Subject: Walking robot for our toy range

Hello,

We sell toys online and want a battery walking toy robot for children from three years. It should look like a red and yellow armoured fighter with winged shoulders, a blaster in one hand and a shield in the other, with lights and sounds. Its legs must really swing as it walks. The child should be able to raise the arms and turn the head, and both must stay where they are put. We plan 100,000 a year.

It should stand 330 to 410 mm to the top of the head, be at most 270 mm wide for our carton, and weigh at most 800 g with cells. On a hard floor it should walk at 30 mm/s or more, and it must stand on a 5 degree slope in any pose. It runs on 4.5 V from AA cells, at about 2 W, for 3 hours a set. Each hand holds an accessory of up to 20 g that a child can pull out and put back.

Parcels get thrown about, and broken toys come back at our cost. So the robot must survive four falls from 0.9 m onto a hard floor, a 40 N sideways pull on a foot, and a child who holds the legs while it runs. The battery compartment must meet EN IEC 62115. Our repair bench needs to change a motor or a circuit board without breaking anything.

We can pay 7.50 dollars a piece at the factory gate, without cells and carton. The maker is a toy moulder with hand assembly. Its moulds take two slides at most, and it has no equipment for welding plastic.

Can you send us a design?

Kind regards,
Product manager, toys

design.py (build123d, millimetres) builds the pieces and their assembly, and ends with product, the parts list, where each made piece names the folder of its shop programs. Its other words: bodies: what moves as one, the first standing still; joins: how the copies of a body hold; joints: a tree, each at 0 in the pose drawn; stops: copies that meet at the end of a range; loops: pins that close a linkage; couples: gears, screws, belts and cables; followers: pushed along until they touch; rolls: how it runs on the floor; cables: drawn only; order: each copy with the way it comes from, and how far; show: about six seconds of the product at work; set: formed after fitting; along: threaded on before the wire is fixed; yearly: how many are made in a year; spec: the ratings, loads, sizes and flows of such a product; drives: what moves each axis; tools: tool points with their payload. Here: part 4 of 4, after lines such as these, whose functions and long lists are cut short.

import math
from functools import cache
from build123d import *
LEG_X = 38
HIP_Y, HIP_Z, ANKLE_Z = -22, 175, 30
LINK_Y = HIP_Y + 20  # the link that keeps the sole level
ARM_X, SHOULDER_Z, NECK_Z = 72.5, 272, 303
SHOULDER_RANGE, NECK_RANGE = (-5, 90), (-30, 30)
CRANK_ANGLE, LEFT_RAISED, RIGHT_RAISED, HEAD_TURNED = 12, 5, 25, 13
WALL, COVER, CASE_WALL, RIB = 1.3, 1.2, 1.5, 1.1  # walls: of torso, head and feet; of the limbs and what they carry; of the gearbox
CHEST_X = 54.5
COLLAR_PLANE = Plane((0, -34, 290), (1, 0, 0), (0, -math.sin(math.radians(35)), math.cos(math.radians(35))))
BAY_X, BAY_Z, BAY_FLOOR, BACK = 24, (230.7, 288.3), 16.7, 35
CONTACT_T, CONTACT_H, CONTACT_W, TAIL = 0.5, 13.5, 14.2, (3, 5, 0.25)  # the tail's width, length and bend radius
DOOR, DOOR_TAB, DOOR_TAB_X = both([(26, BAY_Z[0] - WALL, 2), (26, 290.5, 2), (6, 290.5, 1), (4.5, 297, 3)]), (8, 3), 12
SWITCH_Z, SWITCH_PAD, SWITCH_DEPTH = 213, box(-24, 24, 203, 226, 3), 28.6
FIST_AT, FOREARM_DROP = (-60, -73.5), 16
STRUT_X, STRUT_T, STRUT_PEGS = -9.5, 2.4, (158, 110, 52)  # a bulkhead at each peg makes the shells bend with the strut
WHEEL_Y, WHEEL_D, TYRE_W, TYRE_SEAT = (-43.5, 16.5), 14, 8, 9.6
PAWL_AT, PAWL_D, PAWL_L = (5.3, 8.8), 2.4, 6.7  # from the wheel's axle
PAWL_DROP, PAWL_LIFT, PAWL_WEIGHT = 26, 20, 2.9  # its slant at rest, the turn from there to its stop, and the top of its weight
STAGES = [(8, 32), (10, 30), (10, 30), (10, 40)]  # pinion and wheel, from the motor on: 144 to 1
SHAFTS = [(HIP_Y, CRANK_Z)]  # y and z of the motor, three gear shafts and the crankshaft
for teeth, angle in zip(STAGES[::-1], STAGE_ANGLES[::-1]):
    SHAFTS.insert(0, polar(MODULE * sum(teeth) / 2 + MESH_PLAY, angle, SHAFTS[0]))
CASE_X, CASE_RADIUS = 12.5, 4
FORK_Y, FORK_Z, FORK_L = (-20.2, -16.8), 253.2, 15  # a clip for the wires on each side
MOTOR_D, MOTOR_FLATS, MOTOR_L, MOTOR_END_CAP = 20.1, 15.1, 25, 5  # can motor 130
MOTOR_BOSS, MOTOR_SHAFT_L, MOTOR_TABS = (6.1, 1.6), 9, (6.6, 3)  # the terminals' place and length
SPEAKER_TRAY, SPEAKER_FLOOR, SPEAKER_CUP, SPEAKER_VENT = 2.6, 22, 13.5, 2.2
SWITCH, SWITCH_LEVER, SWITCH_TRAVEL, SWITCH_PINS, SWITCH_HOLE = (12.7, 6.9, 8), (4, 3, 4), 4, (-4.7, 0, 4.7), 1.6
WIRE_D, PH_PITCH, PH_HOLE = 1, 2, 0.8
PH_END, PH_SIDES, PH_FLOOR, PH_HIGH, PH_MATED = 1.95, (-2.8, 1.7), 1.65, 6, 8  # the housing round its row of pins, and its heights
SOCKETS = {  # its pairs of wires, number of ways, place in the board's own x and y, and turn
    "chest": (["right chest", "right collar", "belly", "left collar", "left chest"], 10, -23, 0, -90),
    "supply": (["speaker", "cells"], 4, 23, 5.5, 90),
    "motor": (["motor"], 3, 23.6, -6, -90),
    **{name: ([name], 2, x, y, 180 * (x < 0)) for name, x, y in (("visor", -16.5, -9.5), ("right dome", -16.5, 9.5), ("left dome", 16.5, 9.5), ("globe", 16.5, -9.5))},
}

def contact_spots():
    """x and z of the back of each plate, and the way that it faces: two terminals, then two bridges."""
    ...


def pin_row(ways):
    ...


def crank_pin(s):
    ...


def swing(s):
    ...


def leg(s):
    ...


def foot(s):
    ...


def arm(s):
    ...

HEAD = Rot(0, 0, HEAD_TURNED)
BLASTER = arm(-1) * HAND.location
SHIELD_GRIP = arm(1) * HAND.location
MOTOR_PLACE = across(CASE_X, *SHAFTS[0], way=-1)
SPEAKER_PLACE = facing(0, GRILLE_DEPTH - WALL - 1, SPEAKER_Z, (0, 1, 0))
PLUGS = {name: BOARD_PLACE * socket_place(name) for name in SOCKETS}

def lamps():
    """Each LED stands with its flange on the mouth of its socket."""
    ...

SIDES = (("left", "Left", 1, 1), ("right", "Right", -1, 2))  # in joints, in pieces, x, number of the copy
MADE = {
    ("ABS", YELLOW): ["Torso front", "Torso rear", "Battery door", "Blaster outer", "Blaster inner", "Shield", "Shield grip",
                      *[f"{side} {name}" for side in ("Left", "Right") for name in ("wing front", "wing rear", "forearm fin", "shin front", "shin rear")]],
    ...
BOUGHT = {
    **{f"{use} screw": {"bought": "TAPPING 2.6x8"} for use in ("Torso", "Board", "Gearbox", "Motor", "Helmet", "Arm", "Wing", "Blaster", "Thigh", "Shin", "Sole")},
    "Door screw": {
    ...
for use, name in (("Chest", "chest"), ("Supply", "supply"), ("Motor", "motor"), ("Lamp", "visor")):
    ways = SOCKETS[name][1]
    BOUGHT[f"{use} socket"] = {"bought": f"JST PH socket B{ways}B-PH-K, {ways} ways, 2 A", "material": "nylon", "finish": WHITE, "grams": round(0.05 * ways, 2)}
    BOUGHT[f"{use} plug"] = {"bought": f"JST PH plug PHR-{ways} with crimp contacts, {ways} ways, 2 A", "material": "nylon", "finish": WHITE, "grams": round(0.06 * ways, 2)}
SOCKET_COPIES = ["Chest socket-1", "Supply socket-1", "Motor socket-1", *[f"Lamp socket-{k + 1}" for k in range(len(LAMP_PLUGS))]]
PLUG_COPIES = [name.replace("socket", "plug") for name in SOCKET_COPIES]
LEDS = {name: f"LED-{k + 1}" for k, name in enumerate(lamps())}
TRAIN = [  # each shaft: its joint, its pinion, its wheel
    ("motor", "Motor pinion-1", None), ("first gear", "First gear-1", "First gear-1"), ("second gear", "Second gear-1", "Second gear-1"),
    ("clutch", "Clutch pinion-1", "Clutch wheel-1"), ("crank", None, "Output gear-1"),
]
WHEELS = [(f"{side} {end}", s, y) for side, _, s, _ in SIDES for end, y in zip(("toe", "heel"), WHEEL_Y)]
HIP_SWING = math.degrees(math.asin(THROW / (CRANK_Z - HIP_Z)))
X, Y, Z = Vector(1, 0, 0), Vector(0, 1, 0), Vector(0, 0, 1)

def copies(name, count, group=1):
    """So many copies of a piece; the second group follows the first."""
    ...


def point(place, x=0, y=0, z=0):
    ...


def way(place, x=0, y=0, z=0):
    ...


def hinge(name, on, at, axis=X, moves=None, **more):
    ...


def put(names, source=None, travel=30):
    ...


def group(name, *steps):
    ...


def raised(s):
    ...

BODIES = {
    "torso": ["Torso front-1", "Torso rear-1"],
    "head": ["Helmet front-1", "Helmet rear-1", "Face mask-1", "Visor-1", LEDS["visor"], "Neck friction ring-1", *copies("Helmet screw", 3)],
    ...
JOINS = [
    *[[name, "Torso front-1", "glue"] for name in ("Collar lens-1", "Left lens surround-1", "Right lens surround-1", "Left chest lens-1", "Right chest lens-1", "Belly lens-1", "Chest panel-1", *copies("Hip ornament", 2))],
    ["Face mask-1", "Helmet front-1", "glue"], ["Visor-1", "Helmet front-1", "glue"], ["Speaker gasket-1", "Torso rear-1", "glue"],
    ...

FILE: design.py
JOINTS = [
    *[hinge(name, "torso", (0, *spot)) for (name, _, _), spot in zip(TRAIN, SHAFTS)],
    hinge("neck", "torso", (0, 0, NECK_Z), Z, "head", range=[end - HEAD_TURNED for end in NECK_RANGE], holds_by=["Neck friction ring-1", "Torso front-1"]),
    {"name": "switch", "type": "slide", "on": "torso", "moves": "switch", "at": (0, SWITCH_DEPTH, SWITCH_Z), "axis": X, "range": [0, SWITCH_TRAVEL], "holds_by": ["Power switch lever-1", "Power switch-1"]},
]
STOPS = [{"joint": "neck", "at": end - HEAD_TURNED, "between": ["Helmet rear-1", "Torso rear-1"]} for end in NECK_RANGE]
LOOPS, LIMB_STEPS, HANG_LEGS = [], [], []

for k, (name, s, y) in enumerate(WHEELS, 1):
    side = name.split()[0]
    BODIES[f"{name} wheel"], BODIES[f"{name} pawl"] = [f"Ratchet wheel-{k}", f"Tyre-{k}", f"Wheel axle-{k}"], [f"Pawl-{k}"]
    JOINS += [[f"Tyre-{k}", f"Ratchet wheel-{k}", "press"], [f"Wheel axle-{k}", f"Ratchet wheel-{k}", "press"]]  # the tyre is stretched on
    LIMB_STEPS.append(group(f"{name} wheel", put(f"Ratchet wheel-{k}"), put(f"Tyre-{k}", -X), put(f"Wheel axle-{k}", X)))

for side, Side, s, n in SIDES:
    front_pin, rear_pin = copies("Ankle pin", 2, n)
    ring, hub, lens, lamp = f"Shoulder friction ring-{n}", f"{Side} shoulder hub-1", f"Shoulder dome-{n}", LEDS[f"{side} dome"]
    outer, inner, guard = f"{Side} arm outer-1", f"{Side} arm inner-1", f"{Side} forearm fin-1"
    held = ["Shield-1", "Shield grip-1"] if s > 0 else ["Blaster outer-1", "Blaster inner-1", *copies("Blaster screw", 2)]
    BODIES[f"{side} arm"] = [outer, inner, hub, ring, lens, lamp, guard, f"{Side} wing front-1", f"{Side} wing rear-1", *copies("Arm screw", 3, n), *copies("Wing screw", 2, n), *held]
    BODIES[f"{side} leg"] = [f"Leg strut-{n}", front_pin, *[f"{Side} {name}-1" for name in ("thigh outer", "thigh inner", "shin front", "shin rear")], *copies("Thigh screw", 2, n), *copies("Shin screw", 2, n)]
    BODIES[f"{side} link"] = [f"Rear link-{n}", rear_pin]
    BODIES[f"{side} foot"] = [f"Foot-{n}", f"Sole-{n}", *copies("Sole screw", 2, n)]
    JOINS += [[hub, inner, "glue"], [lens, outer, "glue"], [guard, outer, "glue"], [front_pin, f"Leg strut-{n}", "press"], [rear_pin, f"Rear link-{n}", "press"]]

    lift, stride = [end - raised(s) for end in SHOULDER_RANGE], [end - swing(s) for end in (-HIP_SWING, HIP_SWING)]
    JOINTS += [
        hinge(f"{side} shoulder", "torso", (s * CHEST_X, 0, SHOULDER_Z), -X, f"{side} arm", range=lift, holds_by=[ring, "Torso front-1"]),
        hinge(f"{side} hip", "torso", (s * LEG_X, HIP_Y, HIP_Z), X, f"{side} leg", range=stride),  # the crank's throw sets the stride
        hinge(f"{side} link", "torso", (s * LEG_X, LINK_Y, HIP_Z), range=stride),
        hinge(f"{side} ankle", f"{side} leg", point(foot(s), 0, HIP_Y, ANKLE_Z), -X, f"{side} foot", range=stride),
    ]
    STOPS += [{"joint": f"{side} shoulder", "at": end, "between": [hub, "Torso rear-1"]} for end in lift]  # a rib of the front meets the hub at the same time
    LOOPS += [
        {"between": [f"{side} leg", "crank"], "type": "slot", "at": (s * (LEG_X + STRUT_X + STRUT_T / 2), *crank_pin(s)), "axis": X, "along": way(leg(s), z=1)},
        {"between": [f"{side} link", f"{side} foot"], "at": point(foot(s), 0, LINK_Y, ANKLE_Z), "axis": X},
    ]

    out, back, down, rear = X * s, way(leg(s), y=1), way(leg(s), z=-1), way(arm(s), y=1)
    HANG_LEGS += [  # the long hip rod enters first; the clips go on while the thigh is open
        put(f"@{side} leg", out, 45), put([f"Hip clip-{n}", f"Link clip-{n}"], Z, 45), put(f"{Side} thigh outer-1", out, 50), put(copies("Thigh screw", 2, n), out, 40),
        put(f"{Side} shin front-1", -back, 70), put(f"{Side} shin rear-1", back, 60), put(copies("Shin screw", 2, n), back, 60),
    ]
    LIMB_STEPS += [
        group(f"{side} strut", put(f"Leg strut-{n}"), put(front_pin, out)),
        group(f"{side} link", put(f"Rear link-{n}"), put(rear_pin, out)),
        # The foot lies upside down: the bars hang through it, and all else lies in its cradles. The thigh's inner half then carries both bars
        group(f"{side} leg", put(f"Foot-{n}"), put(f"@{side} strut", down, 220), put(f"@{side} link", down, 190), put(copies("Pawl", 2, n), -Z),
              put(f"@{side} toe wheel", -Z), put(f"@{side} heel wheel", -Z), put(f"Sole-{n}", -Z, 35), put(copies("Sole screw", 2, n), -Z), put(f"{Side} thigh inner-1", -out, 50)),
        group(f"{side} hub", put(hub), put(ring, out, 15)),
        group(f"{side} arm", put(outer), put(lens, -out, 40), put(lamp, -out, 40), put(inner, -out), put(copies("Arm screw", 3, n), -out), put(f"@{side} hub", -out),
              put(guard, out, 35), put(f"{Side} wing front-1", -rear, 90), put(f"{Side} wing rear-1", rear, 50), put(copies("Wing screw", 2, n), rear, 55)),
    ]

for k, (name, s, y) in enumerate(WHEELS, 1):
    carrier = f"{name.split()[0]} foot"
    STOPS.append({"joint": f"{name} pawl", "at": -PAWL_LIFT, "between": [f"Pawl-{k}", f"Foot-{(k + 1) // 2}"]})
    JOINTS += [hinge(f"{name} wheel", carrier, point(foot(s), 0, y, WHEEL_D / 2)), hinge(f"{name} pawl", carrier, point(foot(s), 0, y + PAWL_AT[0], WHEEL_D / 2 + PAWL_AT[1]), range=[-PAWL_LIFT, 5])]

NAPE = way(HEAD, y=1)
ORDER = [
    *LIMB_STEPS,
    group("first gear", put("Gear shaft-1"), put("First gear-1", -X)),
    group("second gear", put("Gear shaft-2"), put("Second gear-1", X)),
    group("clutch", put("Clutch shaft-1"), put("Clutch pinion-1", X), put("Clutch wheel-1", -X), put("Clutch spring-1", -X), put("Spring collar-1", -X)),
    group("crankshaft", put("Crankshaft-1"), put("Output gear-1", X, 40)),
    group("motor", put(["Motor-1", "Motor shaft-1"]), put("Motor pinion-1", -X, 15)),
    group("gearbox", put("Gearbox case-1"), put(["Hip rod-1", "Link rod-1"], X, 65), put("@clutch", X, 45), put("@crankshaft", X, 45), put("@second gear", X, 45), put("@first gear", X, 45),
          put("Gearbox lid-1", X, 50), put(copies("Gearbox screw", 3), -X, 35), put("@motor", X, 35), put("Motor cap-1", X, 15), put(copies("Motor screw", 2), X, 15),
          put("Crank-1", X, 15), put("Crank-2", -X, 15), *HANG_LEGS),
    group("head", put("Helmet front-1"), put("Face mask-1", NAPE, 40), put("Visor-1", NAPE, 40), put(LEDS["visor"], NAPE), put("Helmet rear-1", NAPE),
          put(copies("Helmet screw", 3), NAPE, 40), put("Neck friction ring-1", -Z, 15)),
    group("upper bridge", put("Bridge contact-1"), put("Cell spring-1", -Z, 10)),
    group("lower bridge", put("Bridge contact-2"), put("Cell spring-2", Z, 10)),
    group("minus terminal", put("Terminal contact-2"), put("Cell spring-3", -Z, 10)),
    group("board", put("Board-1"), put(["Power switch-1", "Power switch lever-1"], Y, 10), put(SOCKET_COPIES, -Y, 10)),
    group("globe", put("Globe cup-1"), put(LEDS["globe"], -Z, 20), put("Globe-1", Z)),
    group("back", put("Torso rear-1"), put("Door insert-1", -Y, 40), put("Terminal contact-1", Y), put("@upper bridge", Y), put("@lower bridge", Y), put("@minus terminal", Y),
          put([f"Speaker {part}-1" for part in ("basket", "cone", "gasket", "terminals")], -Y, 60), put("@board", -Y, 55), put(copies("Board screw", 2), -Y, 50), put("@globe", Z, 20),
          put(PLUG_COPIES, -Y, 15)),  # last, with the back beside the front: the leads reach so far
    group("shield", put("Shield-1"), put("Shield grip-1", way(SHIELD_GRIP, -1), 15)),
    group("blaster", put("Blaster outer-1"), put("Blaster inner-1", X, 15), put(copies("Blaster screw", 2), X, 20)),
    put("Torso front-1"),
    put(["Left chest lens-1", "Right chest lens-1", "Belly lens-1"], Y, 60),
    put([LEDS[name] for name in SOCKETS["chest"][0]], Y, 60),
    put(["Left lens surround-1", "Right lens surround-1", "Chest panel-1", *copies("Hip ornament", 2)], -Y),
    put("Collar lens-1", COLLAR_PLANE.z_dir, 40),
    put("@gearbox", Y, 80),
    put("@head", Y, 45),
    put("@left arm", Y, 130),
    put("@right arm", Y, 130),
    put("@back", Y, 70),
    put(copies("Torso screw", 6), Y, 70),
    put(copies("Cell", 3), Y),
    put("Retaining washer-1", Y, 10),
    {"put": ["Battery door-1"], "path": [Z * (DOOR_TAB[1] + 0.1), Y * 20]},
    put("Door screw-1", Y, 20),
    put("@shield", way(SHIELD_GRIP, y=1), 20),
    put("@blaster", way(BLASTER, y=1), 20),
]


def wire(colour, stops, last):
    """A wire from the board through these stops, each a body and a point; last is the way in which it meets its terminal."""
    points = [Vector(at) for _, at in stops]
    in_fork = lambda at: math.isclose(at.Z, FORK_Z)
    ways = [-Y, *[-Y if in_fork(b) else ((b - a).normalized() + (c - b).normalized()).normalized() for a, b, c in zip(points, points[1:], points[2:])], last]
    return {"d": WIRE_D, "finish": f"{colour} plastic", "through": [[body, at, heading] for (body, _), at, heading in zip(stops, points, ways)]}


def plug_ways(name):
    """Where the plus and the minus wire of a pair leave their plug."""
    socket, (pairs, ways, *_) = next(entry for entry in SOCKETS.items() if name in entry[1][0])
    row, first = pin_row(ways), 2 * pairs.index(name)
    return [point(PLUGS[socket], *pin, PH_MATED) for pin in (row[first], row[-1] if len(pairs) == 1 else row[first + 1])]


def service_loop(name, k):
    """Up behind the gearbox, round a loop in the chest, and forward through the fork, in which each wire has its place."""
    for s, names in FORKS.items():
        if name in names:
            x = s * (CASE_X + WIRE_D * (2 * names.index(name) + k + 0.6))
            return [Vector(x, y, z) for y, z in (*SERVICE_LOOP, (FORK_Y[1] + 1, FORK_Z), (FORK_Y[0], FORK_Z))]
    return []


def pair(name, run, ends, last, body="torso", beyond_joint=(), rise=1):
    """The red and the black wire from their plug, side by side along a run, to two terminals."""
    cables = []
    for k, (colour, start, end) in enumerate(zip(("red", "black"), plug_ways(name), ends)):
        aside = Vector(0.35, 0.2, 0.35) * (2 * k - 1)
        fixed = [start, start + Vector(0, -5, 5 * rise), *service_loop(name, k), *[Vector(at) + aside for at in run]]
        cables.append(wire(colour, [*[("torso", at) for at in fixed], *[(body, at + aside) for at in beyond_joint], (body, end)], last))
    return cables


def lamp_pair(name, run, body="torso", beyond_joint=()):
    place = lamps()[name]
    return pair(name, run, [point(place, x, 0, -4) for x in (-1.25, 1.25)], way(place, z=1), body, beyond_joint)


def cell_wires():
    tails = [Vector(x, BAY_FLOOR - WALL - CONTACT_T, z + up * 2.5) for x, z, up in contact_spots()[:2]]
    runs = [[(17, 5, 229)], [(23, 12.5, 240), (20, 13, 272), (-7, 7, 282)]]
    return [wire(colour, [("torso", at) for at in (start, start + Vector(0, -5, 5), *run, tail)], Y) for colour, start, run, tail in zip(("red", "black"), plug_ways("cells"), runs, tails)]


# One rail: 4.5 V from three AA cells, through the slide switch and a resettable fuse that holds 0.75 A; 0.5 A at most walking, 1 A with the motor stalled.
# Motor, 0.75 A stalled: Q1, on the 3-way plug. Speaker, 8 ohm: Q2, on the 4-way plug with the cells.
# Nine LEDs, 8 to 10 mA each: Q3 and Q4 in turn; five in the chest on the 10-way plug, and visor, domes and globe on 2-way plugs, which may be swapped.
# The switch is the stop: it cuts everything. There is no brake, encoder, sensor or fan. Wires are 26 AWG, and the plugs bear 2 A.
# The leads of the front half are gripped in the gearbox's forks; 115 mm or more of each is free from there, so that the back lies beside the front when they are plugged in.
FORKS = {1: ["left dome", "motor"], -1: ["visor", "right dome", "left chest", "left collar", "belly", "right collar", "right chest"]}
SERVICE_LOOP = [(10.5, 241), (10.5, 277), (1, 286), (-8.5, 277), (-8.5, 260)]
CABLES = [
    *cell_wires(),
    *pair("motor", [(21, -26, 257), (33, -22, 259), (49, -10, 252)], [point(MOTOR_PLACE, x, 0, -MOTOR_L - MOTOR_TABS[1]) for x in (MOTOR_TABS[0], -MOTOR_TABS[0])], -X),
    *pair("speaker", [(17, 6, 194), (6, 15, 192)], [point(SPEAKER_PLACE, x, -(SPEAKER_FLOOR + SPEAKER_CUP) / 4, -SPEAKER_TRAY - 1.3) for x in (-SPEAKER_CUP / 10, SPEAKER_CUP / 10)], Y, rise=-1),
    *lamp_pair("visor", [(-14, -27, 260), (-12, -20, 277), (-2, -4, 288)], "head", [Vector(0, 0, NECK_Z + 8), point(HEAD, 0, 0, 333)]),
    *lamp_pair("belly", [(-22, -27, 246), (-18, -28, 231), (-8, -29, 222)]),
    *lamp_pair("globe", [(22, 11, 241), (29, 12, 270), (36.5, 22, 285), (39.5, 27.5, 291.5)]),
    *lamp_pair("left chest", [(-16, -28, 260), (-11, -27, 275), (11, -24, 278), (32, -18, 265)]),
    *lamp_pair("right chest", [(-27, -26, 257), (-30, -21, 265), (-37, -20, 264)]),
    *lamp_pair("left collar", [(-18, -28, 260), (-12, -26, 276), (12, -19, 281), (23, -17, 283)]),
    *lamp_pair("right collar", [(-25, -27, 260), (-28, -18, 273), (-27, -16, 281)]),
    *[cable for side, _, s, _ in SIDES for cable in lamp_pair(f"{side} dome", [(s * 17, -27, 259), (s * 30, -17, 269), (s * 44, 0, SHOULDER_Z)], f"{side} arm", [Vector(s * (ARM_X - 4), 0, SHOULDER_Z)])],
]

product = {
    "name": "Battery walking toy robot",
    "yearly": 100000,
    "pieces": {**{name: {"folder": name.lower().replace(" ", "_"), "material": material, "finish": finish, **({"set": True} if "contact" in name else {})} for (material, finish), names in MADE.items() for name in names}, **BOUGHT},
    "bodies": BODIES,
    "joins": JOINS,
    "joints": JOINTS,
    "stops": STOPS,
    "loops": LOOPS,
    "couples": [{"follows": fast[0], "drive": slow[0], "ratio": -wheel / pinion, "between": [fast[1], slow[2]]} for fast, slow, (pinion, wheel) in zip(TRAIN, TRAIN[1:], STAGES)][::-1],
    "followers": [{"joint": f"{name} pawl", "between": [f"Pawl-{k}", f"Ratchet wheel-{k}"], "toward": 1} for k, (name, _, _) in enumerate(WHEELS, 1)],
    "rolls": {"along": -Y, "wheels": [[f"{name} wheel", f"Tyre-{k}"] for k, (name, _, _) in enumerate(WHEELS, 1)]},
    # 6,500 rpm under load through 144 to 1; the clutch limits the peak
    "drives": [{"joint": "crank", "by": ["Motor-1", "Motor shaft-1"], "rated": 0.07, "peak": 0.14, "speed": 270}],
    "tools": [{"on": f"{Side} arm outer-1", "at": point(arm(s), 0, *FIST_AT), "payload_kg": 0.02} for _, Side, s, _ in SIDES],
    "cables": CABLES,
    "order": ORDER,
    "show": [  # the motor drives only the legs; a hand sets arms and head
        {"move": {"switch": SWITCH_TRAVEL}, "seconds": 0.3},
        {"light": True, "seconds": 0.3},
        {"move": {"right shoulder": 35, "left shoulder": 45, "neck": -35}, "seconds": 1},
        {"move": {"crank": 1080, "roll": 160}, "seconds": 4, "steady": True},
        {"move": {"right shoulder": 0, "left shoulder": 0, "neck": 10}, "seconds": 1},
    ],
    "spec": {"size": [None, None, 370], "grams": 600, "volts": 4.5, "watts": 2, "run_hours": 3},
}
